We build racing drones and sell them ready to fly to club pilots, through hobby shops and our own catalogue. We want a five-inch FPV racing quadcopter for six-cell packs, at 3,000 a year.

1. It flies on three-blade five-inch propellers. Motor to motor across the diagonal is 250 mm at most.
2. Mass without battery: 300 g.
3. The pilot supplies the pack: 22.2 V nominal, 25.2 V full, 1400 mAh, 225 g, about 78 x 39 x 40 mm, with an XT60 connector. An ordinary 20 mm strap must hold it.
4. Each rotor gives 16 N of thrust at full throttle from a standstill. Top speed is at least 180 km/h.
5. Pilots hit gates. A force of 250 N at any one motor, upward or downward, must leave no permanent bend.
6. A pilot must be able to replace a damaged arm at the field with hand tools and no soldering.
7. Common spares must fit: motors with four M3 screws on a 16 mm circle, propellers with a 5 mm bore, circuit boards with M3 holes on a 20 mm square, and 19 mm cameras with M2 side threads.
8. The pilot can set the camera anywhere from 25 to 55 degrees upward, and it stays there.
9. The electronics can be reached between heats without tools, and nothing comes loose that could be lost in the grass.
10. Video is analogue at 5.8 GHz and radio control is at 2.4 GHz, to suit our customers' goggles and transmitters. The motors stop if the radio signal is lost.
11. It is used outdoors on dusty ground and damp grass, but not in rain.
12. Marshals at the side of the course must be able to tell which way a craft faces.

The designer's answer:

I start with the loads. With the 225 g pack, the craft will weigh between 5 and 6 N, so hovering takes about 1.4 N a rotor against 16 N at full throttle. Flight hardly strains the frame. The hard case is the gate: 250 N at one motor, at the end of a long lever.

**How far apart the rotors stand**

The propellers are 130 mm across. On a 210 mm diagonal the shafts are 148.5 mm apart, which leaves 18.6 mm between discs. The brief allows 250 mm, but the free arm beyond its outer root screw would then grow from 70.7 to 90.7 mm, and the same section would keep (70.7 / 90.7)³ = 47% of its stiffness. I stay at 210.

The pack hangs underneath. On top, its strap would tie down the cover that has to open between heats. The strap passes through two 23.2 x 3.6 mm slots in the bottom plate and draws the pack against two silicone pads.

**Arms that can bend and be swapped**

A one-piece frame would save screws, but one bent arm would scrap it all. I clamp four separate arms between a 3 mm bottom plate and a 2 mm middle plate. Each has two M3 screws, 23.5 and 34.3 mm from the centre, into nuts pressed in the middle plate. To change an arm, the pilot peels off its wire channel, takes out those two screws and the motor's four, eases the arm outward off its locating screw head, and slides it out to the craft's side. The leads stay soldered.

A solid arm of 11 x 6 mm has a section modulus of 66 mm³. At 250 N and 65 mm of lever that means 246 MPa, which would break moulded glass-filled nylon. Carbon laminate would do, and would spring back where metal keeps a bend. I choose aluminium 7075-T6 because it bends visibly before it splinters, and because pockets can put its metal where the moment is.

Each arm is a channel, open downward, with a 0.8 mm skin on top. Its side walls thin from about 3.5 mm near the root to 1.2 mm near the motor. At 40 mm from the centre the modulus is about 45 mm³, so 250 x 65 / 45 = 361 MPa against a yield of 503. Full thrust gives 23 MPa. The price is twist, since an open channel is soft in torsion. I estimate that a sideways blow of about 90 N on the propeller nut starts to twist the neck. The brief names no sideways load, so the buyer must say whether that is enough. The pocket also makes the arms handed, two of each.

Plates and arms are routed, tumbled and anodised. Inside corners are at least 1.6 mm, for a 3 mm cutter, and at 3,000 craft a year the outlines need no dies.

**Sixteen newtons from each motor**

Moving enough air for 16 N through a 130 mm disc takes at least 16 x 22.4 m/s = 358 W. With a propeller about 65% efficient that is 550 W, or 0.195 N m at 27,000 rpm. A geared inner rotor would add teeth and mass. An ungeared one in the same 28 mm can would have its air gap at about 7.5 mm radius rather than 11, and torque falls with the square of that radius, to under half. So I use an outrunner with the propeller directly on the bell.

The stator is 22 mm across and 7 mm tall, with twelve teeth, and faces fourteen magnets over a 0.2 mm gap. Wound for 2050 rpm per volt, it gives 4.7 mN m per ampere: 0.09 N m at 20 A all day, and 0.2 N m at 43 A for seconds. That is only 3% over a need that rests on my guess of 65%, so it isn't shown; if the thrust test falls short, the stator must be taller.

Two 4 x 9 x 4 mm bearings carry a hardened stainless shaft in a turned 7075 base. Thrust pulls the shaft upward; a shim and screw at its foot pass the force to the lower bearing and on to a shoulder in the base. The bell is turned 7075, and the ring behind the magnets is mild steel because it must carry their flux.

The propellers are moulded in polycarbonate, two of each hand. At 50 mm radius the blade rises 3.8 mm over 10, a pitch of 119 mm. At 32,000 rpm that is 64 m/s, or 229 km/h before slip.

**A stack of boards and its current**

The speed controller, flight controller and bought video transmitter sit on four M3 screws on the 20 mm square. Silicone grommets carry the two controllers. The frame conducts under its anodising, so a 0.25 mm polycarbonate film lies between the speed controller and the pressed nuts. Three 20 AWG leads run to each motor under a moulded channel on its arm. Two 14 AWG leads come from the XT60, with a 470 µF capacitor across them.

Four motors at 0.2 N m and 27,000 rpm deliver 4 x 565 W = 2.26 kW at their shafts, so they draw at least 102 A from 22.2 V. The speed controller is laid out for 80 A in all and the plug for 60 A continuous. Full throttle on all four is therefore a short burst above both ratings, and is still to be tested. Held longer it could start a fire, so the flight controller still has to be programmed to allow three seconds above 54 A and then to cut the current back to 54 A, which may cost top speed. The reading may be 10% low when warm, so the true current may then be 54 / 0.9 = 60 A. That leaves the plug no margin, and the drift must be measured before the limit is fixed. With motors and speed controller about 80% efficient together, the burst draws 102 / 0.8 = 128 A. Each second of it must be earned back by ten that read below 40 A, in truth up to 44 A, which together heat the plug like a steady √((128² + 10 x 44²) / 11) = 57 A. Three seconds is my starting value, for the burst test to confirm or shorten. A race should average 30 to 40 A.

**A cover that opens but never leaves**

A screwed cover needs tools, and a clipped one gets lost. Mine is a 1.3 mm polycarbonate canopy, hinged low in the nose and held at the tail by a quarter-turn catch that stays on its screw. It opens to 80 degrees. The two front propellers must first be turned out of its way. The pack must also be unplugged, because the turned knob hangs down about 3 mm over the plug's mouth. I accept both.

Moulded glass-filled nylon holders carry the camera and receiver in front, and the plug, capacitor and antenna behind. The camera tilts on two M2 screws, and two more in arc slots end its travel at 20 and 60 degrees. A raked fin in soft TPU stands 40 mm above the roof and shows the craft's direction from the side.

**Putting it together**

The upper bearing goes into the motor base first, and the stator is bonded on. The rotor's shaft is then pressed in with the upper bearing's inner ring backed through the empty lower seat, so no press force crosses its balls. The lower bearing follows, under a punch on both rings.

The frame is built upside down on the middle plate. Each arm's fork finds a stack screw's head, then the bottom plate closes the sandwich. Motors, speed controller, tail, upper boards, nose and canopy follow. Propellers go on last, after the motors' directions and the signal-loss stop are tested.

**Against the brief**

- Five-inch propellers, 250 mm diagonal: met, 210 mm.
- 300 g: missed. I estimate 345 g, of which 67 g is arms and plates. Before release it must lose 45 g, or the buyer must accept the excess; carbon in the same shapes would save only about 29 g, and where the other 16 g can come from has still to be worked out.
- Pack, strap and XT60: the fit is met. The 20 mm strap has 23.2 mm slots and 250 mm to go round a girth of 158, the 39 mm pack lies between screw heads 42.8 mm apart, and the plug is an XT60. The strap's hold in a crash is to be tested.
- 16 N a rotor: to be tested, as the torque margin is thin. 180 km/h: to be tested with the time limit on full throttle working.
- 250 N at a motor: the arm holds by calculation. The plates and root screws share the load, so the whole frame is to be tested.
- Arm change without soldering: met, with six screws.
- Common spares: met on all four patterns, with M3 holes on a 16 mm circle, a 5 mm shaft, the 20 mm square, and 19.1 mm between the camera's cheeks. Only its screws locate a motor on the arm.
- Camera 25 to 55 degrees: range met, 20 to 60. Its grip in a crash is to be tested.
- Access without tools or loose parts: met, after unplugging and turning the front propellers.
- Video and radio bands: met by the bought units, analogue at 5.8 GHz and radio at 2.4 GHz. Stop on signal loss: to be tested on every craft.
- Dust and damp: to be tested. The bearings have shields only, and the motors are open.
- Direction seen from the side: to be tested on a course.
- 3,000 a year: the processes suit it; not costed.

Other points stay open. The speed controller may reach about 90 °C at 80 A, so it needs a full-load test in the propellers' air, and its current reading drifts by about 10% when warm. There is no fuse, so only pulling the XT60 cuts off a short in the leads; whether a fuse must be added has to be settled before release. The overlay chip's crystal still needs its load capacitors settled. The arms' first bending mode is near 200 Hz, or 12,000 rpm, which the rotors cross between hover and racing speed; hence each rotor is balanced. The canopy has sharp inside corners where a crack could start, which must be rounded, and the shut-offs of some moulds need checking before steel is cut. The model doesn't yet include the changes still needed: it is still the 345 g craft, and keeps its mould shut-offs unchecked.

design.py (build123d, millimetres) builds the pieces and their assembly, and ends with product, the parts list, where each made piece names the folder of its shop programs. Its other words: bodies: what moves as one, the first standing still; joins: how the copies of a body hold; joints: a tree, each at 0 in the pose drawn; after: joints that move first; holds_by: the pair that keeps a setting, or hand, or load; stops: copies that meet at the end of a range; followers: pushed along until they touch; cables: drawn only; order: each copy with the way it comes from, and how far; show: about six seconds of the product at work; in_place: wound, tied or threaded where it sits; yearly: how many are made in a year; spec: the ratings, loads, sizes and flows of such a product; turn: leaves its place by turning; drives: what moves each axis; tools: tool points with their payload; balances: it walks, flies, swims or balances. Part 1 of 2:

FILE: design.py
"""Five-inch FPV racing quadcopter for a six-cell pack. The nose points to -x, the craft's left side is -y."""
import functools
import math

from build123d import *


UP = (Align.CENTER, Align.CENTER, Align.MIN)
DOWN = (Align.CENTER, Align.CENTER, Align.MAX)
DRAFT = 1

# ---------------------------------------------------------------- frame
DIAGONAL = 210
REACH = DIAGONAL / 2
CORNERS = {"front left": 225, "rear left": 315, "rear right": 45, "front right": 135}
PAD_T, PAD_L, PAD_W, PAD_R, PAD_X = 2, 10, 26, 3, 15.5  # one on each side of the strap
STRAP_W, STRAP_T, STRAP_FOLD = 20, 1, 13  # 20 mm battery strap
STRAP_SLOT, STRAP_SLOT_Y = (23.2, 3.6), 9.7
BOTTOM_T, ARM_T, MIDDLE_T = 3, 6, 2
ARM_Z = PAD_T + BOTTOM_T
ARM_TOP = ARM_Z + ARM_T
DECK = ARM_TOP + MIDDLE_T
M3_HOLE, M2_HOLE, TAPPING_HOLE, TAPPING_PILOT = 3.2, 2.2, 2.4, 1.8
M3_SINK, M3_INSERT_D, M3_INSERT_L = 6.72, 4, 5  # ISO 10642 head; heat-set insert
INSIDE_R = 1.6  # inside corners, for a 3 mm router bit

ARM_W, ROOT_W, ROOT_END = 11, 16, 36.5
ROOT_FLAT = 17.6  # the flat where two arm roots meet, from the centre
SEAM_GAP = 0.1
ROOT_ROOM = 12  # the roots end so far from the centre, and leave the strap its way
FORK_D = 5.7  # the root's fork locates on a stack screw's head, with room for the anodising
ARM_SCREWS = (23.5, 34.3)  # along the arm
LOBE_LONG, LOBE_SHORT, LOBE_ROOT = 15.25, 11.75, 4.6  # 179 x 172 over the tips
MOTOR_PCD = 16  # motor mount: four M3 on this circle
SHAFT_CLEARANCE = 7
EDGE_CHAMFER, HOLE_CHAMFER = 0.4, 0.3

STACK_PITCH = 20  # 20 x 20 board stack
STACK_SCREW_L = 26
STACK = [(x * STACK_PITCH / 2, y * STACK_PITCH / 2) for x in (-1, 1) for y in (-1, 1)]
PLATE_CORNER = [(15.3, 31.8), (19.5, 28.3), (26, 28.3), (28.3, 26), (28.3, 19.7)]  # ear and lobe at each arm
BOTTOM_WAIST = [(6.2, 23)]
MIDDLE_WAIST = [(6.3, 21), (8.5, 24.5)]
BOTTOM_NOSE = [(-24, 15.4), (-24, 11.5), (-33, 11.5)]
BOTTOM_TAIL = [(21, 12.4)]
MIDDLE_NOSE = [(-27.5, 12.4), (-23.2, 12.4)]  # cut back for the front holder
MIDDLE_TAIL = [(33, 8.3), (50.7, 8.3), (50.7, 16.3), (31.7, 16.3)]  # forked round the battery plug and its solder cups
PLATE_WINDOW = 12
PRESS_NUT_D, PRESS_NUT_SHANK, PRESS_NUT_FLANGE, PRESS_NUT_H = 4.2, 1.9, 5.5, 1.4
NOSE_SCREWS = [(-24.3, 4.8), (-24.3, -4.8)]
TAIL_SCREWS = [(x, y) for x in (30.5, 42.5) for y in (-10.8, 10.8)]

SKIN = 0.8  # what is left over each pocket
ARM_POCKET = [(38, 1.9), (82, 4.3), (95.3, 4.3), (97, 2.9), (REACH, 2.9)]  # half outline: the walls thicken with the bending moment
TIP_RECESS = 11  # between the motor's screws
ROOT_WINDOW = [(9.7, 8.5), (14.4, 3.9), (17.6, 2.5), (28.5, 2.5), (39.4, 7.2), (16.5, 7.2), (12.5, 11.2)]  # on each side of the arm's screws
WAIST_POCKET = [(12.4, 12.4), (12.4, 18.4), (14.8, 20.8), (18.4, 20.8), (20.8, 18.4), (20.8, 13.4), (28.6, 21.2),  # half outline, round the bottom plate's screws
                (22.8, 21.2), (21.2, 22.8), (21.2, 25.8), (15.3, 30.7), (6.5, 22.1)]
KEEL_POCKETS = [(0, 22.6, 13.4), (15.9, 6.6, 18), (-15.9, 6.6, 18), (-30.3, 3.6, 21)]  # place, length and width, down the bottom plate's middle
MIDDLE_POCKETS = [  # between the rows of nuts: the directions in which each points
    ((0,), [(4.5, 0), (19.5, 15), (27.5, 15), (27.5, 7.8), (32.2, 7.8)]),  # the plate stays whole from each prong of the tail's fork to the arm's screws
    ((90, 270), [(4.5, 0), (25.7, 21.2), (30.7, 15.4), (23.9, 9.1), (20.2, 6.8)]),
    ((180,), [(4.5, 0), (27.5, 23), (26.7, 13.2), (22.4, 13.2)])]
FORK_POCKETS = [(36.5, 6.6, 6.4), (47.5, 4.8, 6.4)]  # place, length and width, in each prong of the tail's fork

CHANNEL_FROM, CHANNEL_L = 44.6, 35
CHANNEL_OUTER = [(5.1, 0), (5.1, 0.9), (2.3, 4.5)]
CHANNEL_INNER = [(3.9, 0), (3.8, 0.8), (1.75, 3.5)]
SLEEVE_L, SLEEVE_W, SLEEVE_H, SLEEVE_WALL = 13, 7, 2.6, 0.35

# ---------------------------------------------------------------- motor 2207, heights from the top of the arm
FOOT_T, FOOT_R, BASE_D = 4, 2.9, 13
COLUMN_D, COLUMN_BORE = 10.96, 7.6
BEARING_D, BEARING_BORE, BEARING_W = 9, 4, 4  # ball bearing 684
BEARING_SEAT = BEARING_D - 0.01  # N7
BEARING_Z = (2, 9.8)
COLUMN_TOP = BEARING_Z[1] + BEARING_W
STATOR_D, STATOR_H, STATOR_Z, STATOR_BORE = 22, 7, 6.4, 11
LAMINATION_T = 0.35
LAMINATIONS = round(STATOR_H / LAMINATION_T)
TEETH, TOOTH_W, YOKE_D, SHOE_T, SLOT_MOUTH = 12, 1.7, 13.6, 0.7, 1.5
KEY_AT, KEYWAY_D, KEY_D = 6.1, 2, 1.92  # a round key in each sheet's bore lines up the teeth, and clocks the stack on the column
COAT_T, COAT_FROM = 0.15, 6.6  # epoxy between iron and wire, from this radius outward
COIL_SIDES, COIL_END = [(7.05, 0.8), (9.8, 1.3)], 1.25  # a coil's thickness at each end of its tooth, and above and below it
POLES, AIR_GAP, MAGNET_T, MAGNET_W = 14, 0.2, 1.6, 4.4
GLUE_GAP = 0.02
RING_BORE = STATOR_D + 2 * (AIR_GAP + MAGNET_T + GLUE_GAP)
RING_D, RING_Z, RING_TOP, RING_TAPER, RING_CHAMFER = 27.8, 4.5, 16.2, (0.5, 1.6), 0.4
RING_SEAT = 26.2  # takes the bell's rim
BELL_D, BELL_SEAT_D, BELL_TOP = RING_SEAT - 2 * GLUE_GAP, 13.6, 18.5
BELL_Z, BELL_NECK, BELL_ROOF = STATOR_Z + STATOR_H, 24.2, 15.3  # the magnets seat on the rim
COMB_D, COMB_H, COMB_GAP, COMB_CHAMFER = RING_BORE - 0.08, 1, MAGNET_W + 0.06, 0.2  # teeth under the rim space the magnets
PUTTY = 0.6
LEAD_IN = 0.3
SPOKE_PAIRS, WINDOW_R = 5, 0.8
LARGE_WINDOW = [(7, 3), (11.3, 3.3), (11.9, 0)]  # half outlines: along the radius, across it
SMALL_WINDOW = [(7.3, 0), (11.7, 2.9)]
PROP_BORE, SHAFT_SEAT, SHAFT_TOP = 5, 5.03, 31.8  # M5 propeller shaft
COLLAR_D, COLLAR_STEP_D, COLLAR_STEP_H = 7, 5.4, 0.4
THREAD_FROM = 22
RETAINER_D, RETAINER_L, RETAINER_DEPTH, SHIM_T = 2.5, 5, 6, 0.5
END_FLOAT = 0.1  # the retaining screw clamps its shim on the shaft, and leaves the balls free
SHAFT_FOOT = BEARING_Z[0] - END_FLOAT

# ---------------------------------------------------------------- propeller 5.1 x 4.5 x 3
HUB_D, HUB_H, HUB_BORE, HUB_CHAMFER, BLADES = 13, 6.5, 5.1, 0.4, 3
BLADE = [  # radius, leading edge y and z, trailing edge y and z, thickness
    (4.5, 4.2, 4.0, -4.2, 2.2, 5.0),  # the root flares into the hub
    (6.3, 3.8, 4.4, -3.9, 1.8, 4.3),
    (7.5, 3.8, 4.7, -4.0, 1.6, 3.8),
    (9.5, 4.3, 5.0, -4.7, 1.3, 3.2),
    (14, 6.0, 5.6, -6.8, 0.8, 2.3),
    (20, 7.1, 5.8, -7.8, 0.7, 1.8),
    (30, 7.1, 5.8, -6.8, 0.7, 1.6),
    (40, 6.6, 5.5, -5.3, 0.7, 1.5),
    (50, 5.9, 4.9, -4.1, 1.1, 1.4),
    (57, 5.1, 4.4, -3.4, 1.5, 1.4),
    (62, 3.4, 3.7, -3.0, 1.8, 1.4),
    (64.9, 0.0, 2.7, -2.8, 2.0, 1.4),
]
AEROFOIL = [(0, 0), (0.015, 0.2), (0.07, 0.39), (0.17, 0.48), (0.32, 0.5), (0.5, 0.49), (0.7, 0.48), (0.87, 0.44), (0.96, 0.35)]  # share of the chord, and of the thickness on each side
TRAILING_EDGE = 0.6
CAMBER = 0.045
HUB_POCKET_D, HUB_POCKET_AT, HUB_POCKET_DEPTH = 1.8, 4.5, 5
NUT_FLANGE, NUT_H = 11, 6.8

# ---------------------------------------------------------------- canopy: each facet is three corners (x, half width, z)
WALL = 1.3
CHIN_Z, CHIN_STEP = 9, (-50.5, 10.8)
ROOF_Z, TAIL_X = 40.6, 54.2
FLANK = [(0, 15.2, CHIN_Z), (1, 15.2, CHIN_Z), (0, 14.3, 38.3)]
ROOF = [[(0, 0, ROOF_Z), (1, 0, ROOF_Z), (0, 1, ROOF_Z)], [(0, 4.5, ROOF_Z), (1, 4.5, ROOF_Z), (0, 14.3, 38.3)]]
EAVES = [(0, 14.3, 38.3), (1, 14.3, 38.3), (0, 18, 35.5)]
FRONT_RAMP = [(-12.5, 14.3, 38.3), (-33.3, 14.8, 24.6), (-16.3, 20.6, 29)]
REAR_RAMP = [(-x, y, z) for x, y, z in FRONT_RAMP]
LEDGE = [(0, 20.5, 29), (1, 20.5, 29), (0, 23.8, 27.2)]
REAR_STEP = [(25.8, 18, 35.5), (31.5, 14.3, 38.3), (35.5, 14.8, 23.8)]
REAR_WALL = [(TAIL_X, 0, 18), (TAIL_X, 1, 18), (53.9, 0, 36.4)]


def bulkhead(x, lean):
    """A hidden end of a lobe, leaning 2 mm toward +x or -x over its height."""
    return [(x, 0, CHIN_Z), (x, 1, CHIN_Z), (x + 2 * lean, 0, ROOF_Z)]


LOBES = {  # a point inside each lobe, and its facets
    "nose": ((-35, 0, 25), [
        FLANK,
        [(-33, 0, 44), (-21, 0, 44), (-21, 4, 44)],
        [(-33, 4, 44), (-21, 4, 44), (-32, 14.3, 39)],
        [(-33.3, 0, 44), (-33.3, 4, 44), (-48.3, 0, 27)],
        [(-36.5, 8.5, 40.4), (-31.8, 14.3, 39), (-39.7, 14.6, 30.2)],
        [(-48.3, 0, 27), (-48.3, 4, 27), (-55.5, 0, 10)],
        [(-55.5, 5, 10), (-50.2, 12, 9), (-45.5, 12, 25.1)],
        [(-50.3, 12, 8.5), (-48, 15.2, 9), (-43.2, 14.7, 26.5)],
        [(0, 13.7, 39.3), (1, 13.7, 39.3), (0, 14.3, 38.2)],
        [(-21, 0, 44), (-21, 4, 44), (-16.6, 0, ROOF_Z)],
        [(-19.5, 6.5, 42.7), (-23.3, 14.3, 39), (-16.6, 4.5, ROOF_Z)],
        bulkhead(-10, -1)]),
    "spine": ((0, 0, 25), [FLANK, *ROOF, [(0, 13.7, 38.4), (1, 13.7, 38.4), (0, 14.3, 37.6)], bulkhead(-32, 1), bulkhead(40, -1)]),
    "waist": ((5, 0, 25), [*ROOF, EAVES, [(0, 18, 35.5), (1, 18, 35.5), (0, 18.7, DECK)], FRONT_RAMP, REAR_STEP, bulkhead(-14, 1), bulkhead(39, -1)]),
    "shoulders": ((0, 0, 25), [
        *ROOF, EAVES, FRONT_RAMP, REAR_RAMP, REAR_STEP,
        [(0, 18, 35.5), (1, 18, 35.5), (0, 20.3, 33.3)],
        [(0, 20.3, 33.3), (1, 20.3, 33.3), (0, 21, DECK)],
        [(-33.3, 14.8, 24.6), (-27.6, 19, 22.3), (-35.5, 15, 16.5)],
        bulkhead(-38, 1), bulkhead(39, -1)]),
    "side bays": ((0, 0, 20), [*ROOF, LEDGE, FRONT_RAMP, REAR_RAMP, [(0, 23.8, 27.2), (1, 23.8, 27.2), (0, 24.3, DECK)], bulkhead(-20, 1), bulkhead(20, -1)]),
    "hump": ((38, 0, 35), [
        FLANK, REAR_WALL,
        [(21, 0, 41), (21, 3, 41), (36.8, 0, 53.4)],
        [(21, 4, 41), (39.7, 8.5, 50.2), (27, 12.5, 38.5)],
        [(27, 14.3, 38.3), (40, 14.3, 38.3), (39.7, 8.5, 50.2)],
        [(40, 14.3, 38.3), (40, 14.6, 28), (54, 6, 30.3)],
        [(36.8, 0, 53.4), (36.8, 3, 53.4), REAR_WALL[2]],
        bulkhead(15, 1)]),
    "tail": ((45, 0, 22), [FLANK, REAR_WALL, [(0, 14.6, 28), (1, 14.6, 28), (0, 6, 30.3)], bulkhead(28, 1)]),
    "haunches": ((36, 0, 18), [[(0, 14.6, 24), (1, 14.6, 24), (0, 16.3, 19.8)], [(0, 16.3, 19.8), (1, 16.3, 19.8), (0, 16.4, DECK)], [(0, 0, 25), (1, 0, 25), (0, 1, 25)], bulkhead(24, 1), bulkhead(47, -1)]),
    "skirt": ((47, 0, 20), [
        REAR_WALL,
        [(0, 14.7, 23.8), (1, 14.7, 23.8), (0, 16.5, 22.4)],
        [(0, 0, 25), (1, 0, 25), (0, 1, 25)],
        [(0, 16.5, 22.4), (1, 16.5, 22.4), (0, 16.7, 18)],
        [(38.7, 14.9, 17.4), (42.7, 16.7, 17.4), (42.9, 16.5, 22.4)],
        [(52, 16.7, 18), (52, 16.5, 22.4), (TAIL_X, 15.2, 18)],
        bulkhead(32, 1)]),
}
BUTTRESS = ((15, 21, 16), [  # one of four, between a side bay and a pod
    REAR_RAMP, LEDGE,
    [(8.6, 24.3, DECK), (14.2, 30, DECK), (14.2, 29.6, 21)],
    [(0, 30, DECK), (1, 30, DECK), (0, 29.7, 21)],
    [(0, 15, DECK), (1, 15, DECK), (0, 15.5, 28)],
    [(26.5, 0, DECK), (26.5, 1, DECK), (26, 0, 28)]])
POD_SIDE = [(33, 5, 23.4), (34.6, 7.8, DECK), (44, 6.4, DECK)]
POD = [  # one of four, along its arm: the hood, and the snout that meets the wire channel
    ((30, 0, 16), [
        POD_SIDE,
        [(27.5, 0, 25.8), (27.5, 1, 25.8), (33, 0, 23.4)],
        [(33, 0, 23.4), (33, 1, 23.4), (38, 0, 17.8)],
        [(20, 0, DECK), (20, 1, DECK), (20.5, 0, 28)]]),
    ((38, 0, 15), [
        POD_SIDE,
        [(38, 0, 17.8), (38, 1, 17.8), (44, 0, 15.7)],
        [(44, 0, 15.7), (44, 1, 15.7), (44.2, 0, DECK)],
        [(38.5, 5.6, 17.3), (44, 3, 15.7), (44.2, 6.4, DECK)],
        [(30, 0, DECK), (30, 1, DECK), (30.5, 0, 28)]])]
POD_MOUTH = [(3.9, DECK - 1), (3, 14.3)]
CHEEK_NOTCH = [(-42.3, CHIN_Z - 1), (-42.3, CHIN_Z), (-35.5, 16.5), (-33, 17.8), (-30.6, 17.2), (-30.3, CHIN_Z - 1)]
TAIL_RIM = [(31, DECK - 1), (33, 17.3), (41, 17.3), (43, 18.3), (60, 18.3), (60, DECK - 1)]
NOTCH_W = 38.6
LENS_WINDOW_X, LENS_WINDOW_L, LENS_WINDOW_W = -38.5, 17.6, 14.6
LENS_RELIEF = [  # the roof is bevelled inside behind the window, so that it swings clear of the lens at every tilt
    [(-29.6, 0, 43.5), (-29.6, 1, 43.5), (-27.5, 0, 42.7)], [(-29.6, 0, 43.5), (-29.6, 1, 43.5), (-32, 0, 43.5)], [(-29.6, 3.4, 43.5), (-32, 3.4, 43.5), (-29.6, 5, 42.2)],
    [(0, 5, CHIN_Z), (1, 5, CHIN_Z), (0, 4.9, ROOF_Z)], bulkhead(-34, 1), bulkhead(-24, -1)]
ANTENNA_WINDOW_X, ANTENNA_WINDOW_D = 45.3, 14
PIVOT, CANOPY_OPEN = (-43.6, 12), 80
BUSH_D, BUSH_L, PIVOT_HOLE = 3, 3, 3.2  # the pivot screws seat on bushes
PIVOT_PAD = [[(-41, 0, CHIN_Z), (-41, 1, CHIN_Z), (-40.6, 0, ROOF_Z)], [(0, 12.9, CHIN_Z), (1, 12.9, CHIN_Z), (0, 12.5, ROOF_Z)]]  # thickens the wall at each pivot
CHIN_PAD = [[(-48.2, 0, CHIN_Z), (-48.2, 1, CHIN_Z), (-48.8, 0, ROOF_Z)], [(0, 9, CHIN_Z), (1, 9, CHIN_Z), (0, 9.6, ROOF_Z)]]  # fills each corner of the chin; open, it lies flat on a cheek's heel
KEY_X, KEY_W, KEY_TOP = 48.2, 1.5, 20.5  # the tail holder's key in the canopy's rim

FIN = [(-16.5, ROOF_Z), (3.4, ROOF_Z), (5.2, 43), (-1.9, 52.8), (5.6, 69.3), (5.2, 70), (6.2, 70.6), (11, 81.2), (8.7, 80.8), (-21, 45.6)]
FIN_POCKETS = [
    [(-19.7, 45.6), (-17.5, 43.3), (-7.2, 57.8), (-8.4, 59)],
    [(-7.1, 60.3), (-6.1, 59.2), (8.6, 78.4), (8.2, 78.6)],
    [(-5.3, 56.7), (-0.2, 59.9), (3.6, 68.8)],
    [(-14.8, 44.6), (-4.4, 50.8), (-1.5, 57.4), (-8.5, 53.3)],
    [(-15.8, 42), (0.6, 42), (-4.6, 49.1)],
]
FIN_ROOT_T, FIN_TIP_T, FIN_WEB = 5.4, 2.2, 1
FIN_BEVEL = [(-3.3, 2.4, 50.4), (2, 2.7, 41.7), (5.2, 0.8, 43)]  # the facet on each side of the rear spur
FIN_SPUR = [(-4, 49.2), (-1.4, 53.6), (8, 43), (4, ROOF_Z - 1), (1, ROOF_Z - 1)]
FIN_SCREWS, FIN_BOSS_D, FIN_BOSS_H = (-11.2, -3.8), 4.2, 7.8
FIN_PILOT_DEPTH = 6.2

# ---------------------------------------------------------------- nose: holder, camera, receiver
CAMERA_AT, CAMERA_TILT, CAMERA_RANGE = (-33.4, 32.4), 38, (20, 60)
CAMERA_W, CAMERA_L, LENS_D, LENS_REACH = 19, 8, 13, 10  # 19 mm micro camera
CAMERA_STOP = (3, -5)  # a second screw, in an arc slot that ends the tilt
CHEEK_IN, CHEEK_OUT, CHEEK_DRAFT = 9.27, 11.5, 0.6
CHEEK_EYE, CHEEK_EYE_D = (-38.7, 6), 2.6
HEEL = (3.7, 8.6)  # the open canopy's stop, from the pivot along its chin
CHEEK = [(-37.6, 3.3), (-34.6, ARM_Z), (-24.3, ARM_Z), (-24.3, 17), (-27.6, 33.6), (-32, 35.8), (-35.8, 34.8), (-46.3, 13.2), (-45.8, 10.2)]
CHEEK_WINDOWS = [[(-39.2, 12.6), (-37.8, 10.2), (-35.3, 7.3), (-33.4, 7.6), (-33.4, 15.2), (-37, 15.2)], [(-39.8, 17.5), (-28.3, 17.5), (-29.4, 22.6), (-37, 22.6)]]
PIVOT_BOSS_D, PIVOT_BOSS_Y, PIVOT_BOSS_CHAMFER = 5.6, 12.4, 0.5
INSERT_D, INSERT_L = 3, 3
RECEIVER_X, RECEIVER_SIZE, SLOT_WALL = -30.3, (3, 18, 11), 1.2
LUG_D, LUG_H, LUG_CHAMFER = 7.4, ARM_T - 0.4, 0.5  # the lugs slide freely under the middle plate

# ---------------------------------------------------------------- tail: holder, plug, catch, antenna
PLUG_SIZE, PLUG_MOUTH, PLUG_SINK, PLUG_PITCH = (15.8, 15.8, 8.1), 54, 1, 7.2  # XT60E-M panel plug
EAR_W, EAR_T, EAR_PITCH, EAR_HOLE, EAR_RECESS = 27, 3, 20.5, 2.7, (4.4, 1.5)  # its flange
PLUS_SIDE = 1  # an XT60's square side is plus and its chamfered side minus; plus lies toward +y
PLUG_X, EAR_X = PLUG_MOUTH - PLUG_SIZE[0] / 2, PLUG_MOUTH - EAR_T
PLUG_Z = DECK - PLUG_SINK + PLUG_SIZE[2] / 2
PLUG_TOP = PLUG_Z + PLUG_SIZE[2] / 2
PLUG_SCREWS, PLUG_PILOT_DEPTH, PLUG_PLAY = [(side * EAR_PITCH / 2, PLUG_Z) for side in (-1, 1)], 5.8, 0.3
SADDLE_X, SADDLE_WALL = (35.5, 49.5), 1.4
SHELF = [(35.5, 8), (35.5, 16.1), (42.8, 16.5), (52, 16.5), (54, 15.1), (54, 8)]
SHELF_POCKETS = [(38.3, 11.6, 3, 3.6), (47.4, 13.6, 4.6, 2.2)]
TAIL_BOSS_D, TAIL_BOSS_H = 4.6, 6.5
CATCH_Z, POST_X, POST_W, POST_TOP = 26.3, (44.5, 49.5), 10.4, 30.5
CATCH_X, CATCH_SIZE, CATCH_WALL = TAIL_X + 0.3, (4.5, 19, 11), 1.5
GRIP_R, GRIP_DEPTH = 2.5, 0.35  # flutes round the knob
STEM_D, STEM_FLATS, KEYHOLE_W, CATCH_PLAY = 10.5, 6.2, 7.7, 0.5
STOP_X, STOP_W = (47.5, 52), 3.8  # the block that ends the catch's turn both ways
SHOULDER_D, SHOULDER_L, SHOULDER_THREAD, SHOULDER_HEAD = 4, 8, 4, (7, 1.5)  # M3 shoulder screw
CATCH_HOLE, CATCH_RECESS = 4.2, 7.8
DETENT_AT, DETENT_R, DETENT_H = 3.9, 1.3, 0.2  # locked, two domes on the post lie in dimples of the stem, and the O-ring is their spring
RING_CORD, RING_SQUEEZED = 1.5, 1.2  # O-ring 4 x 1.5 under the screw's head
CATCH_FLOOR = POST_X[1] + SHOULDER_L - RING_SQUEEZED - CATCH_X
ANTENNA_AT, ANTENNA_D, ANTENNA_L, ANTENNA_TILT = (43, 43), 13, 11, 45
CRADLE = [(36.5, 21), (47.5, 21), (46.5, 38.5), (36.8, 33.5)]
CRADLE_Y, CRADLE_T = 3, 1.6
CAPACITOR_AT, CAPACITOR_D, CAPACITOR_L = (29.5, 25.8), 10, 20
CAPACITOR_SEAT = (24.3, 23.5)  # front end and top of the walls that carry it

# ---------------------------------------------------------------- boards
BOARD_T, ESC_T, BOARD_HOLE, BOARD_CORNER = 1.6, 2, 4, 2
GROMMET_D, GROMMET_H = 5.4, 6.4
GROMMET_FLANGE = (GROMMET_H - BOARD_T) / 2  # the thicker board squeezes each flange by 0.2
INSULATOR_Z, INSULATOR_T, INSULATOR_NOTCH = DECK + PRESS_NUT_H, 0.25, (5, 11)  # a film between the live underside and the frame's nuts; its notch clears a coil
SPACER_D, SPACER_H, WASHER_H = 5, 2, 1
GROMMET_Z = [INSULATOR_Z + INSULATOR_T + k * (GROMMET_H + WASHER_H) for k in range(2)]
ESC_Z, FC_Z = (z + (GROMMET_H - thick) / 2 for z, thick in zip(GROMMET_Z, (ESC_T, BOARD_T)))
VTX_Z = GROMMET_Z[-1] + GROMMET_H + SPACER_H
ESC_X, ESC_W = (-21.5, 23.5), 37
PHASE_PADS_X, PHASE_PAD_Y, PHASE_HOLE = (2.3, 15.2, 19.2), 16.9, 1.6
BATTERY_PAD, BATTERY_HOLE = (20.2, 4.6), 3.3
CAPACITOR_PADS, CAPACITOR_HOLE, CAPACITOR_PITCH = [(22.2, 8.8), (22.2, 13.8)], 0.9, 5
FC_SIZE, VIDEO_SOCKET_Y = 30, -2.5
VTX_SIZE, VTX_SOCKET_Y, MMCX_Y = 29, 2.5, -3.5
VTX_HOLES = [(STACK_PITCH, 3.1), (25, 2)]  # pitch and diameter of its two patterns


def mirrored(half):
    """A closed outline from its half on the +y side."""
    return [*half, *[(x, -y) for x, y in reversed(half) if y]]


def both_sides(half):
    """A closed section from its half on the +x side."""
    return [*half, *[(-x, y) for x, y in reversed(half)]]


def turned(points, angle):
    c, s = math.cos(math.radians(angle)), math.sin(math.radians(angle))
    return [(x * c - y * s, x * s + y * c) for x, y in points]


def outline(points, radius=0, inside=None):
    """A sketch through the points; corners get the radius, and inside corners their own if it is given."""
    area = sum(a[0] * b[1] - a[1] * b[0] for a, b in zip(points, points[1:] + points[:1]))
    points = points if area > 0 else points[::-1]
    hollow = [Vector(b) for a, b, c in zip(points[-1:] + points, points, points[1:] + points[:1]) if (Vector(b) - Vector(a)).cross(Vector(c) - Vector(b)).Z < 0]
    with BuildSketch(mode=Mode.PRIVATE) as sketch:
        Polygon(*points, align=None)
        corners = [Vector(v) for v in sketch.vertices()]
        for r, some in ((inside or radius, hollow), (radius, [p for p in corners if all((p - h).length > 1e-6 for h in hollow)])):
            if r and some:
                fillet([v for v in sketch.vertices() if any((Vector(v) - p).length < 1e-6 for p in some)], r)
    return sketch.sketch_local


def prism(points, width, radius=0, y=0):
    """A side profile (x, z) drawn across the craft, centred on y."""
    with BuildPart(mode=Mode.PRIVATE) as part:
        extrude(Plane.XZ.offset(-y) * outline(points, radius), width / 2, both=True)
    return part.part


def revolved(points):
    """A half section (radius, z) turned about z."""
    with BuildPart(mode=Mode.PRIVATE) as part:
        revolve(Plane.XZ * outline(points), Axis.Z)
    return part.part


def from_side(x, y, z):
    return Location((x, y, z), (-90 if y > 0 else 90, 0, 0))


def from_below(x, y, z):
    return Location((x, y, z), (180, 0, 0))


# ================================================================ frame
def arm_outline():
    along_seam = lambda v: (v + SEAM_GAP / math.sqrt(2), v)
    diagonal = ROOT_FLAT * math.sqrt(2)
    root = [along_seam(ROOT_ROOM / math.sqrt(2)), along_seam(diagonal / 2), (diagonal - ROOT_W / 2, ROOT_W / 2), (ROOT_END, ROOT_W / 2), (ROOT_END + (ROOT_W - ARM_W) / 2, ARM_W / 2)]
    short, neck = LOBE_SHORT, LOBE_SHORT - ARM_W / math.sqrt(2)
    tip = [(-neck, -short), (2, -short), (3.8, 1.6 - short), (LOBE_ROOT, -LOBE_ROOT), (LOBE_LONG - 1, -2.7), (LOBE_LONG, -1.6), (LOBE_LONG, 1.6), (LOBE_LONG - 1, 2.7), (LOBE_ROOT, LOBE_ROOT),
           (3.8, short - 1.6), (2, short), (-2, short), (-3.8, short - 1.6), (-LOBE_ROOT, LOBE_ROOT), (1.6 - short, 3.8), (-short, 2), (-short, -neck)]
    return [(ROOT_ROOM * math.sqrt(2), 0)] + [(u, -v) for u, v in root] + [(REACH + u, v) for u, v in turned(tip, -45)] + root[::-1]


MOTOR_SCREWS = turned([(MOTOR_PCD / 2, 0), (0, MOTOR_PCD / 2), (-MOTOR_PCD / 2, 0), (0, -MOTOR_PCD / 2)], 45)
ARM_HOLES = [(u, 0) for u in ARM_SCREWS] + [(REACH + u, v) for u, v in MOTOR_SCREWS]
INNER_SCREWS, OUTER_SCREWS = ([turned([(u, 0)], angle)[0] for angle in CORNERS.values()] for u in ARM_SCREWS)
SUNK_SCREWS = INNER_SCREWS + NOSE_SCREWS  # they lie over the pack
PRESS_NUTS = INNER_SCREWS + OUTER_SCREWS + STACK


def arm_pocket():
    with BuildSketch(mode=Mode.PRIVATE) as pocket:
        add(outline(mirrored(ARM_POCKET), INSIDE_R))
        with Locations((REACH, 0)):
            Circle(TIP_RECESS / 2)
    return pocket.sketch_local


def make_arm():
    """Front left and rear right."""
    with BuildPart() as arm:
        with BuildSketch():
            add(outline(arm_outline(), 0.8, INSIDE_R))
            with Locations((STACK_PITCH / math.sqrt(2), 0)):
                Circle(FORK_D / 2, mode=Mode.SUBTRACT)
        extrude(amount=ARM_T)
        chamfer([e for e in arm.edges() if e.bounding_box().size.Z < 1e-3], EDGE_CHAMFER)
        with Locations(*ARM_HOLES):
            Hole(M3_HOLE / 2)
        chamfer([e for e in arm.edges().filter_by(GeomType.CIRCLE) if e.is_closed], HOLE_CHAMFER)
        with Locations((REACH, 0)):
            Hole(SHAFT_CLEARANCE / 2)
        extrude(arm_pocket(), ARM_T - SKIN, mode=Mode.SUBTRACT)
        with BuildSketch():
            add(outline(ROOT_WINDOW, INSIDE_R))
            mirror(about=Plane.XZ)
        extrude(amount=ARM_T, mode=Mode.SUBTRACT)
    return arm.part


def make_mirrored_arm():
    """Rear left and front right."""
    with BuildPart() as arm:
        mirror(make_arm(), Plane.XZ)
    return arm.part


def plate_outline(waist, nose, tail):
    rear = waist + PLATE_CORNER
    return outline(mirrored(tail + rear[::-1] + [(-x, y) for x, y in rear] + nose), 0.8, INSIDE_R)


def bottom_pockets():
    with BuildSketch(mode=Mode.PRIVATE) as pockets:
        with PolarLocations(0, 2):
            add(outline(both_sides(WAIST_POCKET), INSIDE_R))
        for x, long, wide in KEEL_POCKETS:
            with Locations((x, 0)):
                RectangleRounded(long, wide, INSIDE_R)
    return pockets.sketch_local


def middle_pockets():
    prong = (MIDDLE_TAIL[1][1] + MIDDLE_TAIL[2][1]) / 2
    with BuildSketch(mode=Mode.PRIVATE) as pockets:
        add([outline(turned(mirrored(half), angle), INSIDE_R) for angles, half in MIDDLE_POCKETS for angle in angles])
        for x, long, wide in FORK_POCKETS:
            with Locations((x, prong), (x, -prong)):
                RectangleRounded(long, wide, INSIDE_R)
    return pockets.sketch_local


def make_bottom_plate():
    with BuildPart() as plate:
        with BuildSketch():
            add(plate_outline(BOTTOM_WAIST, BOTTOM_NOSE, BOTTOM_TAIL))
            with GridLocations(0, 2 * STRAP_SLOT_Y, 1, 2):
                RectangleRounded(*STRAP_SLOT, INSIDE_R, mode=Mode.SUBTRACT)
        extrude(amount=BOTTOM_T)
        chamfer([e for e in plate.edges() if e.bounding_box().size.Z < 1e-3], EDGE_CHAMFER)
        with Locations(*OUTER_SCREWS):
            Hole(M3_HOLE / 2)
        with Locations(*[from_below(x, y, 0) for x, y in SUNK_SCREWS]):
            CounterSinkHole(M3_HOLE / 2, M3_SINK / 2, counter_sink_angle=90)
        extrude(bottom_pockets(), BOTTOM_T - SKIN, mode=Mode.SUBTRACT)
    return plate.part


def make_middle_plate():
    with BuildPart() as plate:
        with BuildSketch():
            add(plate_outline(MIDDLE_WAIST, MIDDLE_NOSE, MIDDLE_TAIL))
            RectangleRounded(PLATE_WINDOW, PLATE_WINDOW, 2, rotation=45, mode=Mode.SUBTRACT)
        extrude(amount=MIDDLE_T)
        for places, d in ((PRESS_NUTS, PRESS_NUT_D), (TAIL_SCREWS, TAPPING_HOLE)):
            with Locations(*places):
                Hole(d / 2)
        extrude(middle_pockets(), MIDDLE_T - SKIN, mode=Mode.SUBTRACT)
    return plate.part


def make_battery_pad():
    with BuildPart() as pad:
        with BuildSketch():
            RectangleRounded(PAD_L, PAD_W, PAD_R)
        extrude(amount=PAD_T)
    return pad.part


def make_battery_strap():
    """It runs up one slot of the bottom plate and down the other."""
    inner = STRAP_SLOT_Y - STRAP_SLOT[1] / 2
    with BuildPart() as strap:
        with BuildSketch(Plane.YZ):
            add(outline(both_sides([(STRAP_FOLD, 0), (STRAP_FOLD, PAD_T), (inner + STRAP_T, PAD_T), (inner + STRAP_T, ARM_Z + STRAP_T)]), 0.9 * STRAP_T, 0.1))
            add(outline(both_sides([(inner, STRAP_T), (inner, ARM_Z)])), mode=Mode.SUBTRACT)
        extrude(amount=STRAP_W / 2, both=True)
    return strap.part


def make_wire_channel():
    with BuildPart() as channel:
        with BuildSketch(Plane.YZ):
            add(outline(both_sides(CHANNEL_OUTER)))
            add(outline(both_sides(CHANNEL_INNER)), mode=Mode.SUBTRACT)
        extrude(amount=CHANNEL_L)
        for x, way in ((0, -1), (CHANNEL_L, 1)):
            split(bisect_by=Plane((x, 0, 0), z_dir=(way, 0, math.tan(math.radians(2 * DRAFT)))), keep=Keep.BOTTOM)
    return channel.part


# ================================================================ motor
def base_outline():
    with BuildSketch(mode=Mode.PRIVATE) as cross:
        Circle(BASE_D / 2 + 0.3)
        for angle in (0, 90):
            SlotCenterToCenter(MOTOR_PCD, 2 * FOOT_R, rotation=angle)
        fillet([v for v in cross.vertices() if abs(Vector(v).length - BASE_D / 2 - 0.3) < 1e-3], INSIDE_R)
    return cross.sketch_local


def make_motor_base():
    lower, upper, lead = BEARING_Z[0] + BEARING_W, BEARING_Z[1], LEAD_IN
    seat, bore, column = BEARING_SEAT / 2, COLUMN_BORE / 2, COLUMN_D / 2
    with BuildPart() as base:
        extrude(base_outline(), FOOT_T)
        add(revolved([(0, 0), (BASE_D / 2, 0), (BASE_D / 2, STATOR_Z), (column, STATOR_Z), (column, COLUMN_TOP - lead), (column - lead, COLUMN_TOP), (0, COLUMN_TOP)]))
        add(revolved([(0, 0), (seat + lead, 0), (seat, lead), (seat, lower), (bore, lower), (bore, upper), (seat, upper), (seat, COLUMN_TOP - lead), (seat + lead, COLUMN_TOP), (0, COLUMN_TOP)]), mode=Mode.SUBTRACT)
        with PolarLocations(MOTOR_PCD / 2, 4):
            Cylinder(1.5, FOOT_T, align=UP, mode=Mode.SUBTRACT)
        with Locations((KEY_AT, 0, STATOR_Z)):
            Cylinder(KEYWAY_D / 2, COLUMN_TOP - STATOR_Z, align=UP, mode=Mode.SUBTRACT)
    return base.part


def stator_outline(coat=0):
    """Yoke, teeth and shoes; with a coat, the slots are so much smaller."""
    with BuildSketch(mode=Mode.PRIVATE) as iron:
        Circle(STATOR_D / 2)
        Circle(STATOR_D / 2 - SHOE_T - coat, mode=Mode.SUBTRACT)
        with PolarLocations(STATOR_D / 2, TEETH, 180 / TEETH):
            Rectangle(3 * SHOE_T, SLOT_MOUTH - 2 * coat, mode=Mode.SUBTRACT)
        with PolarLocations(0, TEETH):
            Rectangle(STATOR_D / 2 - SHOE_T / 2, TOOTH_W + 2 * coat, align=(Align.MIN, Align.CENTER))
        Circle(YOKE_D / 2 + coat)
    return iron.sketch_local


def make_lamination():
    with BuildPart() as lamination:
        with BuildSketch():
            add(stator_outline())
            Circle(STATOR_BORE / 2, mode=Mode.SUBTRACT)
            with Locations((KEY_AT, 0)):
                Circle(KEY_D / 2)
        extrude(amount=LAMINATION_T)
    return lamination.part


def make_stator_coat():
    """It lines the slots and covers both ends of the stack; the bore, the seat and the faces at the air gap stay bare."""
    with BuildPart() as coat:
        with BuildSketch(Plane.XY.offset(-COAT_T)):
            add(stator_outline(COAT_T))
            Circle(COAT_FROM, mode=Mode.SUBTRACT)
        extrude(amount=STATOR_H + 2 * COAT_T)
        extrude(stator_outline(), STATOR_H, mode=Mode.SUBTRACT)
    return coat.part


def make_winding():
    """Twelve coils on the coated teeth, and the ring of jumpers that joins them in delta."""
    wide, high, root = TOOTH_W + 2 * COAT_T, STATOR_H + 2 * COAT_T, COIL_SIDES[0][0]
    with BuildPart() as coil:
        for radius, side in COIL_SIDES:
            with BuildSketch(Plane.YZ.offset(radius)):
                with Locations((0, STATOR_H / 2)):
                    RectangleRounded(wide + 2 * side, high + 2 * COIL_END, 1.3)
        loft()
        with Locations((0, 0, STATOR_H / 2)):
            Box(STATOR_D, wide, high, mode=Mode.SUBTRACT)
    with BuildPart() as winding:
        with PolarLocations(0, TEETH):
            add(coil.part)
        add(revolved([(root - 0.35, -1.1), (root + 0.65, -1.1), (root + 0.65, -0.3), (root - 0.35, -0.3)]))
    return winding.part


BELL_WINDOWS = [outline(mirrored(LARGE_WINDOW), WINDOW_R), outline(turned(mirrored(SMALL_WINDOW), 180 / SPOKE_PAIRS), WINDOW_R)]


def make_bell():
    rim, comb, hole, gap, tips = BELL_D / 2, COMB_D / 2, PROP_BORE / 2, COMB_GAP / 2, BELL_Z - COMB_H
    with BuildPart() as bell:
        add(revolved([(BELL_NECK / 2, tips), (comb - COMB_CHAMFER, tips), (comb, tips + COMB_CHAMFER), (comb, BELL_Z), (rim, BELL_Z), (rim, RING_TOP), (BELL_SEAT_D / 2, BELL_TOP),
                      (hole, BELL_TOP), (hole, BELL_ROOF + LEAD_IN), (hole + LEAD_IN, BELL_ROOF), (BELL_NECK / 2, BELL_ROOF)]))
        notch = extrude(Plane.YZ * outline(both_sides([(gap + COMB_CHAMFER, tips), (gap, tips + COMB_CHAMFER), (gap, BELL_Z)])), rim, mode=Mode.PRIVATE)
        with PolarLocations(0, POLES):
            add(notch, mode=Mode.SUBTRACT)
        with BuildSketch(Plane.XY.offset(BELL_ROOF)):
            with PolarLocations(0, SPOKE_PAIRS):
                add(BELL_WINDOWS)
        extrude(amount=BELL_TOP - BELL_ROOF, mode=Mode.SUBTRACT)
    return bell.part


def make_flux_ring():
    outer, bore, seat = RING_D / 2, RING_BORE / 2, RING_SEAT / 2
    with BuildPart() as ring:
        add(revolved([(bore, RING_Z), (outer - RING_TAPER[0], RING_Z), (outer, RING_Z + RING_TAPER[1]), (outer, RING_TOP - RING_CHAMFER), (outer - RING_CHAMFER, RING_TOP), (seat, RING_TOP), (seat, BELL_Z), (bore, BELL_Z)]))
    return ring.part


def make_magnet():
    inner = STATOR_D / 2 + AIR_GAP
    with BuildPart() as magnet:
        with BuildSketch():
            Circle(inner + MAGNET_T)
            Circle(inner, mode=Mode.SUBTRACT)
            Rectangle(RING_D, MAGNET_W, align=(Align.MIN, Align.CENTER), mode=Mode.INTERSECT)
        extrude(amount=STATOR_H)
    return magnet.part


def make_balancing_putty():
    """Each rotor is spun on a balancing machine, and gets dabs under its magnets until it runs within G 6.3 (0.04 g mm). Drawn as an even bead"""
    return revolved([(RING_BORE / 2, STATOR_Z), (RING_BORE / 2 - PUTTY, STATOR_Z), (RING_BORE / 2, STATOR_Z - PUTTY)])

SHAFT_JOURNAL = [(BEARING_BORE / 2 - 0.1, SHAFT_FOOT), (BEARING_BORE / 2, SHAFT_FOOT + 0.2), (BEARING_BORE / 2, COLUMN_TOP), (COLLAR_STEP_D / 2, COLUMN_TOP), (COLLAR_STEP_D / 2, COLUMN_TOP + COLLAR_STEP_H), (COLLAR_D / 2, COLUMN_TOP + COLLAR_STEP_H)]
SHAFT_NOSE = [(COLLAR_D / 2, BELL_ROOF), (SHAFT_SEAT / 2, BELL_ROOF), (SHAFT_SEAT / 2, BELL_TOP - 0.3), (PROP_BORE / 2, BELL_TOP), (PROP_BORE / 2, SHAFT_TOP - 0.5), (PROP_BORE / 2 - 0.5, SHAFT_TOP)]


def make_shaft():
    with BuildPart() as shaft:
        add(revolved([(0, SHAFT_FOOT), *SHAFT_JOURNAL, *SHAFT_NOSE, (0, SHAFT_TOP)]))
        add(revolved([(0, SHAFT_FOOT), (RETAINER_D / 2, SHAFT_FOOT), (RETAINER_D / 2, SHAFT_FOOT + RETAINER_DEPTH), (1.025, SHAFT_FOOT + RETAINER_DEPTH), (1.025, SHAFT_FOOT + RETAINER_DEPTH + 1), (0, SHAFT_FOOT + RETAINER_DEPTH + 1.6)]), mode=Mode.SUBTRACT)
    return shaft.part


# ================================================================ propeller
def camber_point(row, along, lift=0.0):
    """A point of a blade section: 0 is the leading edge and 1 the trailing edge."""
    radius, y0, z0, y1, z1, _ = row
    return Vector(radius, y0 + (y1 - y0) * along, z0 + (z1 - z0) * along + 4 * CAMBER * (y0 - y1) * along * (1 - along) + lift)


def blade_section(row):
    """An aerofoil with a round nose, and a tail that closes on a narrow land."""
    stations = [(along, share * row[-1]) for along, share in AEROFOIL] + [(1, TRAILING_EDGE / 2)]
    top, under = ([camber_point(row, along, side * half) for along, half in stations] for side in (1, -1))
    skin = top[::-1] + under[1:]
    return Face(Wire([Edge.make_spline(skin, parameters=list(range(len(skin)))), Edge.make_line(under[-1], top[-1])]))


@functools.cache
def make_propeller_ccw():
    with BuildPart() as blade:
        loft([blade_section(row) for row in BLADE])
    with BuildPart() as propeller:
        with BuildSketch():
            Circle(HUB_D / 2)
        extrude(amount=HUB_H, taper=DRAFT)
        with PolarLocations(0, BLADES, 180):
            add(blade.part)
        with Locations((0, 0, HUB_H)):
            CounterSinkHole(HUB_BORE / 2, HUB_BORE / 2 + HUB_CHAMFER, counter_sink_angle=90)
        with PolarLocations(HUB_POCKET_AT, 2 * BLADES, 30):
            Cone(HUB_POCKET_D / 2, HUB_POCKET_D / 2 - 0.1, HUB_POCKET_DEPTH, align=UP, mode=Mode.SUBTRACT)
    return propeller.part


def make_propeller_cw():
    with BuildPart() as propeller:
        mirror(make_propeller_ccw(), Plane.XZ)
    return propeller.part


# ================================================================ canopy and fin
def lobe(inside, facets, wall, sides=(1, -1)):
    """A block trimmed by each facet, on the sides given; with a wall, the room inside it."""
    floor = CHIN_Z - bool(wall)
    block = Solid.make_box(160, 100, 60, Plane((-80, -50, floor)))
    for corners in facets:
        for side in sides:
            a, b, c = (Vector(x, side * y, z) for x, y, z in corners)
            normal = (b - a).cross(c - a).normalized()
            normal = normal if normal.dot(a - Vector(inside)) > 0 else -normal
            if any(normal.dot(Vector(v) - a) > 1e-6 - wall for v in block.vertices()):
                block = block.split(Plane(a - normal * wall, z_dir=normal), Keep.BOTTOM)
    return block


@functools.cache
def canopy_body(wall=0):
    with BuildPart(mode=Mode.PRIVATE) as body:
        for inside, facets in LOBES.values():
            add(lobe(inside, facets, wall))
        with Locations(*[Rot(Z=angle) for angle in CORNERS.values()]):
            add([lobe(inside, facets, wall) for inside, facets in POD])
        buttress = lobe(*BUTTRESS, wall, sides=(1,))
        with PolarLocations(0, 2):
            add([buttress, buttress.mirror(Plane.YZ)])
        if wall:
            add(lobe((-30, 0, ROOF_Z), LENS_RELIEF, 0))
            for x, facets in ((PIVOT[0], PIVOT_PAD), (CHIN_STEP[0], CHIN_PAD)):
                pad = Pos(Z=-1) * lobe((x, 15, PIVOT[1]), facets, 0, sides=(1,))
                add([pad, pad.mirror(Plane.XZ)], mode=Mode.SUBTRACT)
    return body.part


@functools.cache
def canopy_underside():
    """All that lies under the rim: the deck, the notches in the cheeks, the pods' mouths and the tail's openings."""
    floor = CHIN_Z - 2
    with BuildPart(mode=Mode.PRIVATE) as under:
        add(prism([(-70, floor), (-70, CHIN_STEP[1]), (CHIN_STEP[0] - 0.3, CHIN_STEP[1]), (CHIN_STEP[0], CHIN_Z), (-41, CHIN_Z), (-38, DECK), (70, DECK), (70, floor)], 100))
        add(prism(CHEEK_NOTCH, NOTCH_W))
        add(prism(TAIL_RIM, NOTCH_W))
        add(prism([(KEY_X - KEY_W / 2 - 0.6, DECK), (KEY_X - KEY_W / 2 - 0.4, KEY_TOP + 0.4), (KEY_X + KEY_W / 2 + 0.5, KEY_TOP + 0.4), (KEY_X + KEY_W / 2 + 0.7, DECK)], NOTCH_W))
        for angle in CORNERS.values():
            extrude(Rot(Z=angle) * (Plane.YZ.offset(CHANNEL_FROM - 2.4) * outline(both_sides(POD_MOUTH))), 4)
        opening, slot = EAR_W / 2 + PLUG_PLAY, KEYHOLE_W / 2
        extrude(Plane.YZ.offset(TAIL_X - 3) * outline(both_sides([(opening + 0.2, DECK), (opening, PLUG_TOP + CATCH_PLAY), (slot + 0.1, PLUG_TOP + CATCH_PLAY), (slot, CATCH_Z)])), 5)
    return under.part


@functools.cache
def canopy_windows():
    """The openings for the lens and the antenna, and the holes for the fin's screws."""
    with BuildPart(mode=Mode.PRIVATE) as windows:
        with BuildSketch(Plane.XY.offset(22)):
            with Locations((LENS_WINDOW_X, 0)):
                RectangleRounded(LENS_WINDOW_L - 0.8, LENS_WINDOW_W - 0.4, 5)
        extrude(amount=26, taper=-DRAFT)
        with BuildSketch(Plane.XY.offset(35)):
            with Locations((ANTENNA_WINDOW_X, 0)):
                SlotOverall(ANTENNA_WINDOW_D, ANTENNA_WINDOW_D * math.cos(math.radians(ANTENNA_TILT)), rotation=90)
        extrude(amount=20, taper=-DRAFT)
        with Locations(*[(x, 0, ROOF_Z) for x in FIN_SCREWS]):
            Cylinder(TAPPING_HOLE / 2, 4 * WALL)
    return windows.part


def make_canopy():
    with BuildPart() as canopy:
        add(canopy_body())
        add([canopy_body(WALL), canopy_underside(), canopy_windows()], mode=Mode.SUBTRACT)
        with Locations((PIVOT[0], 0, PIVOT[1])):
            Cylinder(PIVOT_HOLE / 2, 40, rotation=(90, 0, 0), mode=Mode.SUBTRACT)
        with Locations((TAIL_X, 0, CATCH_Z)):
            Cylinder((STEM_D + CATCH_PLAY) / 2, 6, rotation=(0, 90, 0), mode=Mode.SUBTRACT)  # keyhole of the catch
    return canopy.part


def make_fin():
    tip = max(z for _, z in FIN)
    with BuildPart() as boss:
        Cylinder(FIN_BOSS_D / 2, FIN_BOSS_H, align=UP)
        fillet(boss.edges().sort_by(Axis.Z)[-1], 0.4 * FIN_BOSS_D)
    with BuildPart() as fin:
        add(prism(FIN, FIN_ROOT_T))
        extrude(Plane.YZ * outline(both_sides([(FIN_ROOT_T / 2, ROOF_Z), (FIN_TIP_T / 2, tip)])), 30, both=True, mode=Mode.INTERSECT)
        for pocket in FIN_POCKETS:
            for side in (1, -1):
                add(prism(pocket, FIN_ROOT_T, y=side * (FIN_ROOT_T + FIN_WEB) / 2), mode=Mode.SUBTRACT)
        add(prism(FIN_SPUR, 2 * FIN_ROOT_T) - lobe((0, 0, ROOF_Z), [FIN_BEVEL], 0), mode=Mode.SUBTRACT)
        with Locations(*[(x, 0, ROOF_Z) for x in FIN_SCREWS]):
            add(boss.part)
            Cylinder(TAPPING_PILOT / 2, FIN_PILOT_DEPTH, align=UP, mode=Mode.SUBTRACT)
    return fin.part


# ================================================================ holders and catch
def camera_point(x, z, tilt=CAMERA_TILT):
    """Where a point of the camera's side lies at that tilt."""
    (x, z), = turned([(x, z)], -tilt)
    return CAMERA_AT[0] + x, CAMERA_AT[1] + z


def between_cheeks(length=80):
    """The room between the front holder's cheeks, which opens upward."""
    lean = math.tan(math.radians(CHEEK_DRAFT))
    with BuildPart(mode=Mode.PRIVATE) as room:
        extrude(Plane.YZ * outline(both_sides([(CHEEK_IN, -20), (CHEEK_IN, ARM_Z), (CHEEK_IN + 50 * lean, ARM_Z + 50)])), length, both=True)
    return room.part


def make_front_holder():
    thick, boss, high = RECEIVER_SIZE[0] + 0.1, PIVOT_BOSS_D / 2, PIVOT_BOSS_Y - CHEEK_IN
    heel = [(PIVOT[0] + x, PIVOT[1] + z) for x, z in turned([(-reach, CHIN_Z - PIVOT[1]) for reach in HEEL], CANOPY_OPEN)]
    lug = revolved([(0, 0), (LUG_D / 2, 0), (LUG_D / 2 - 0.1, LUG_H - LUG_CHAMFER), (LUG_D / 2 - 0.1 - LUG_CHAMFER, LUG_H), (0, LUG_H)])
    with BuildPart() as holder:
        add(prism(CHEEK + heel, 2 * CHEEK_OUT, 0.8))
        with Locations(*[from_side(PIVOT[0], side * CHEEK_IN, PIVOT[1]) for side in (1, -1)]):
            add(revolved([(0, 0), (boss, 0), (boss, high - PIVOT_BOSS_CHAMFER), (boss - PIVOT_BOSS_CHAMFER, high), (0, high)]))
        add(between_cheeks(), mode=Mode.SUBTRACT)
        for window in CHEEK_WINDOWS:
            add(prism(window, 2 * PIVOT_BOSS_Y, 0.8), mode=Mode.SUBTRACT)
        for (x, z), d in ((PIVOT, INSERT_D), (CHEEK_EYE, CHEEK_EYE_D), (CAMERA_AT, M2_HOLE)):
            with Locations((x, 0, z)):
                Cylinder(d / 2, 2 * PIVOT_BOSS_Y, rotation=(90, 0, 0), mode=Mode.SUBTRACT)
        with BuildSketch(Plane.XZ):
            ends = [camera_point(*CAMERA_STOP, tilt) for tilt in (CAMERA_RANGE[0] + 1, CAMERA_TILT, CAMERA_RANGE[1] - 1)]
            SlotArc(Edge.make_three_point_arc(*ends), M2_HOLE)
        extrude(amount=PIVOT_BOSS_Y, both=True, mode=Mode.SUBTRACT)
        with BuildSketch(Plane.XY.offset(ARM_Z)):  # the foot on the bottom plate
            with Locations((RECEIVER_X, 0)):
                Rectangle(thick + 2 * SLOT_WALL, 2 * CHEEK_IN + 1)
            for x, y in NOSE_SCREWS:
                with Locations((x - 1, math.copysign((CHEEK_IN + 0.5 + abs(y)) / 2, y))):
                    Rectangle(4, CHEEK_IN + 0.5 - abs(y), align=(Align.MAX, Align.CENTER))
        extrude(amount=LUG_H, taper=DRAFT)
        with Locations(*[(x, y, ARM_Z) for x, y in NOSE_SCREWS]):
            add(lug)
        with BuildSketch(Plane.XY.offset(ARM_Z + SLOT_WALL)):
            with Locations((RECEIVER_X, 0)):
                Rectangle(thick, RECEIVER_SIZE[1] + 0.1)
        extrude(amount=ARM_T, taper=-DRAFT, mode=Mode.SUBTRACT)
        with Locations(*[(x, y, ARM_Z) for x, y in NOSE_SCREWS]):
            Cylinder(M3_INSERT_D / 2, LUG_H, align=UP, mode=Mode.SUBTRACT)
    return holder.part


def antenna_place():
    return Location((ANTENNA_AT[0], 0, ANTENNA_AT[1]), (0, ANTENNA_TILT, 0))


def plug_room():
    """The tunnel for the plug and its leads, open below, and the hollow under the catch's post."""
    with BuildPart(mode=Mode.PRIVATE) as room:
        extrude(Plane.YZ.offset(SADDLE_X[0]) * outline(both_sides([(PLUG_SIZE[1] / 2 + PLUG_PLAY, DECK), (PLUG_SIZE[1] / 2 + PLUG_PLAY / 2, PLUG_TOP)])), EAR_X - SADDLE_X[0])
        with BuildSketch(Plane.XY.offset(PLUG_TOP)):
            with Locations((sum(POST_X) / 2, 0)):
                RectangleRounded(POST_X[1] - POST_X[0] - 2 * SADDLE_WALL, POST_W - 3 * SADDLE_WALL, 0.6)
        extrude(amount=2, taper=DRAFT)
    return room.part


def flange_room(length=EAR_T):
    """The seat of the plug's flange, with the pilot holes for its screws."""
    with BuildPart(mode=Mode.PRIVATE) as room:
        with Locations((EAR_X, 0, DECK)):
            Box(length, EAR_W + 2 * PLUG_PLAY, PLUG_TOP - DECK, align=(Align.MIN, Align.CENTER, Align.MIN))
        with Locations(*[Location((EAR_X, y, z), (0, 90, 0)) for y, z in PLUG_SCREWS]):
            Cylinder(TAPPING_PILOT / 2, PLUG_PILOT_DEPTH, align=DOWN)
    return room.part


def make_tail_holder():
    half, roof = PLUG_SIZE[1] / 2 + SADDLE_WALL + PLUG_PLAY, PLUG_TOP + SADDLE_WALL
    box = lambda x0, x1, y0, y1: outline([(x0, y0), (x1, y0), (x1, y1), (x0, y1)])
    with BuildPart() as side:
        extrude(Plane.XY.offset(DECK) * outline(SHELF), 6, taper=DRAFT)
        add(prism(TAIL_RIM, NOTCH_W), mode=Mode.INTERSECT)
        with BuildSketch(Plane.XY.offset(DECK + SADDLE_WALL)):
            for x, y, *size in SHELF_POCKETS:
                with Locations((x, y)):
                    RectangleRounded(*size, 0.8)
        extrude(amount=6, taper=-DRAFT, mode=Mode.SUBTRACT)
        extrude(Plane.XY.offset(TAIL_RIM[3][1]) * box(KEY_X - KEY_W / 2, KEY_X + KEY_W / 2, 15, 16.3), KEY_TOP - TAIL_RIM[3][1], taper=DRAFT)
        extrude(Plane.XY.offset(DECK) * box(CAPACITOR_SEAT[0], SADDLE_X[0] + 1, half - SADDLE_WALL, half), CAPACITOR_SEAT[1] - DECK, taper=DRAFT)
        extrude(Plane.XY.offset(roof) * box(CRADLE[0][0], CRADLE[1][0], CRADLE_Y - CRADLE_T / 2, CRADLE_Y + CRADLE_T / 2), CRADLE[2][1] - roof, taper=0.6)
        add(prism([CRADLE[2], (CRADLE[2][0] + 3, CRADLE[2][1] - 3), (52, 45), (30, 45), (30, 32), CRADLE[3]], NOTCH_W), mode=Mode.SUBTRACT)
    with BuildPart() as holder:
        extrude(Plane.XY.offset(DECK) * box(*SADDLE_X, -half, half), roof - DECK, taper=DRAFT)
        add([side.part, side.part.mirror(Plane.XZ)])
        with Locations(*[(x, y, DECK) for x, y in TAIL_SCREWS]):
            Cone(TAIL_BOSS_D / 2, TAIL_BOSS_D / 2 - 0.1, TAIL_BOSS_H, align=UP)
        extrude(Plane.XY.offset(PLUG_TOP) * box(*POST_X, -POST_W / 2, POST_W / 2), POST_TOP - PLUG_TOP, taper=0.6)
        extrude(Plane.XY.offset(PLUG_TOP) * box(*STOP_X, STEM_FLATS / 2, STEM_FLATS / 2 + STOP_W), CATCH_Z - STEM_FLATS / 2 - PLUG_TOP)
        add([plug_room(), flange_room()], mode=Mode.SUBTRACT)
        with Locations(*[(POST_X[1] + DETENT_H - DETENT_R, side * DETENT_AT, CATCH_Z) for side in (1, -1)]):
            Sphere(DETENT_R, arc_size1=40, rotation=(0, 90, 0), align=None)
        with Locations(antenna_place()):
            Cylinder(ANTENNA_D / 2 + GLUE_GAP, ANTENNA_L, align=DOWN, mode=Mode.SUBTRACT)
        with Locations((CAPACITOR_AT[0], 0, CAPACITOR_AT[1])):
            Cylinder(CAPACITOR_D / 2 + GLUE_GAP, 2 * CAPACITOR_L, rotation=(90, 0, 0), mode=Mode.SUBTRACT)
        with Locations((sum(POST_X) / 2, 0, CATCH_Z)):
            Cylinder(M3_INSERT_D / 2, POST_X[1] - POST_X[0], rotation=(0, 90, 0), mode=Mode.SUBTRACT)
        with Locations(*[(x, y, DECK) for x, y in TAIL_SCREWS]):
            Cylinder(TAPPING_PILOT / 2, TAIL_BOSS_H, align=UP, mode=Mode.SUBTRACT)
    return holder.part
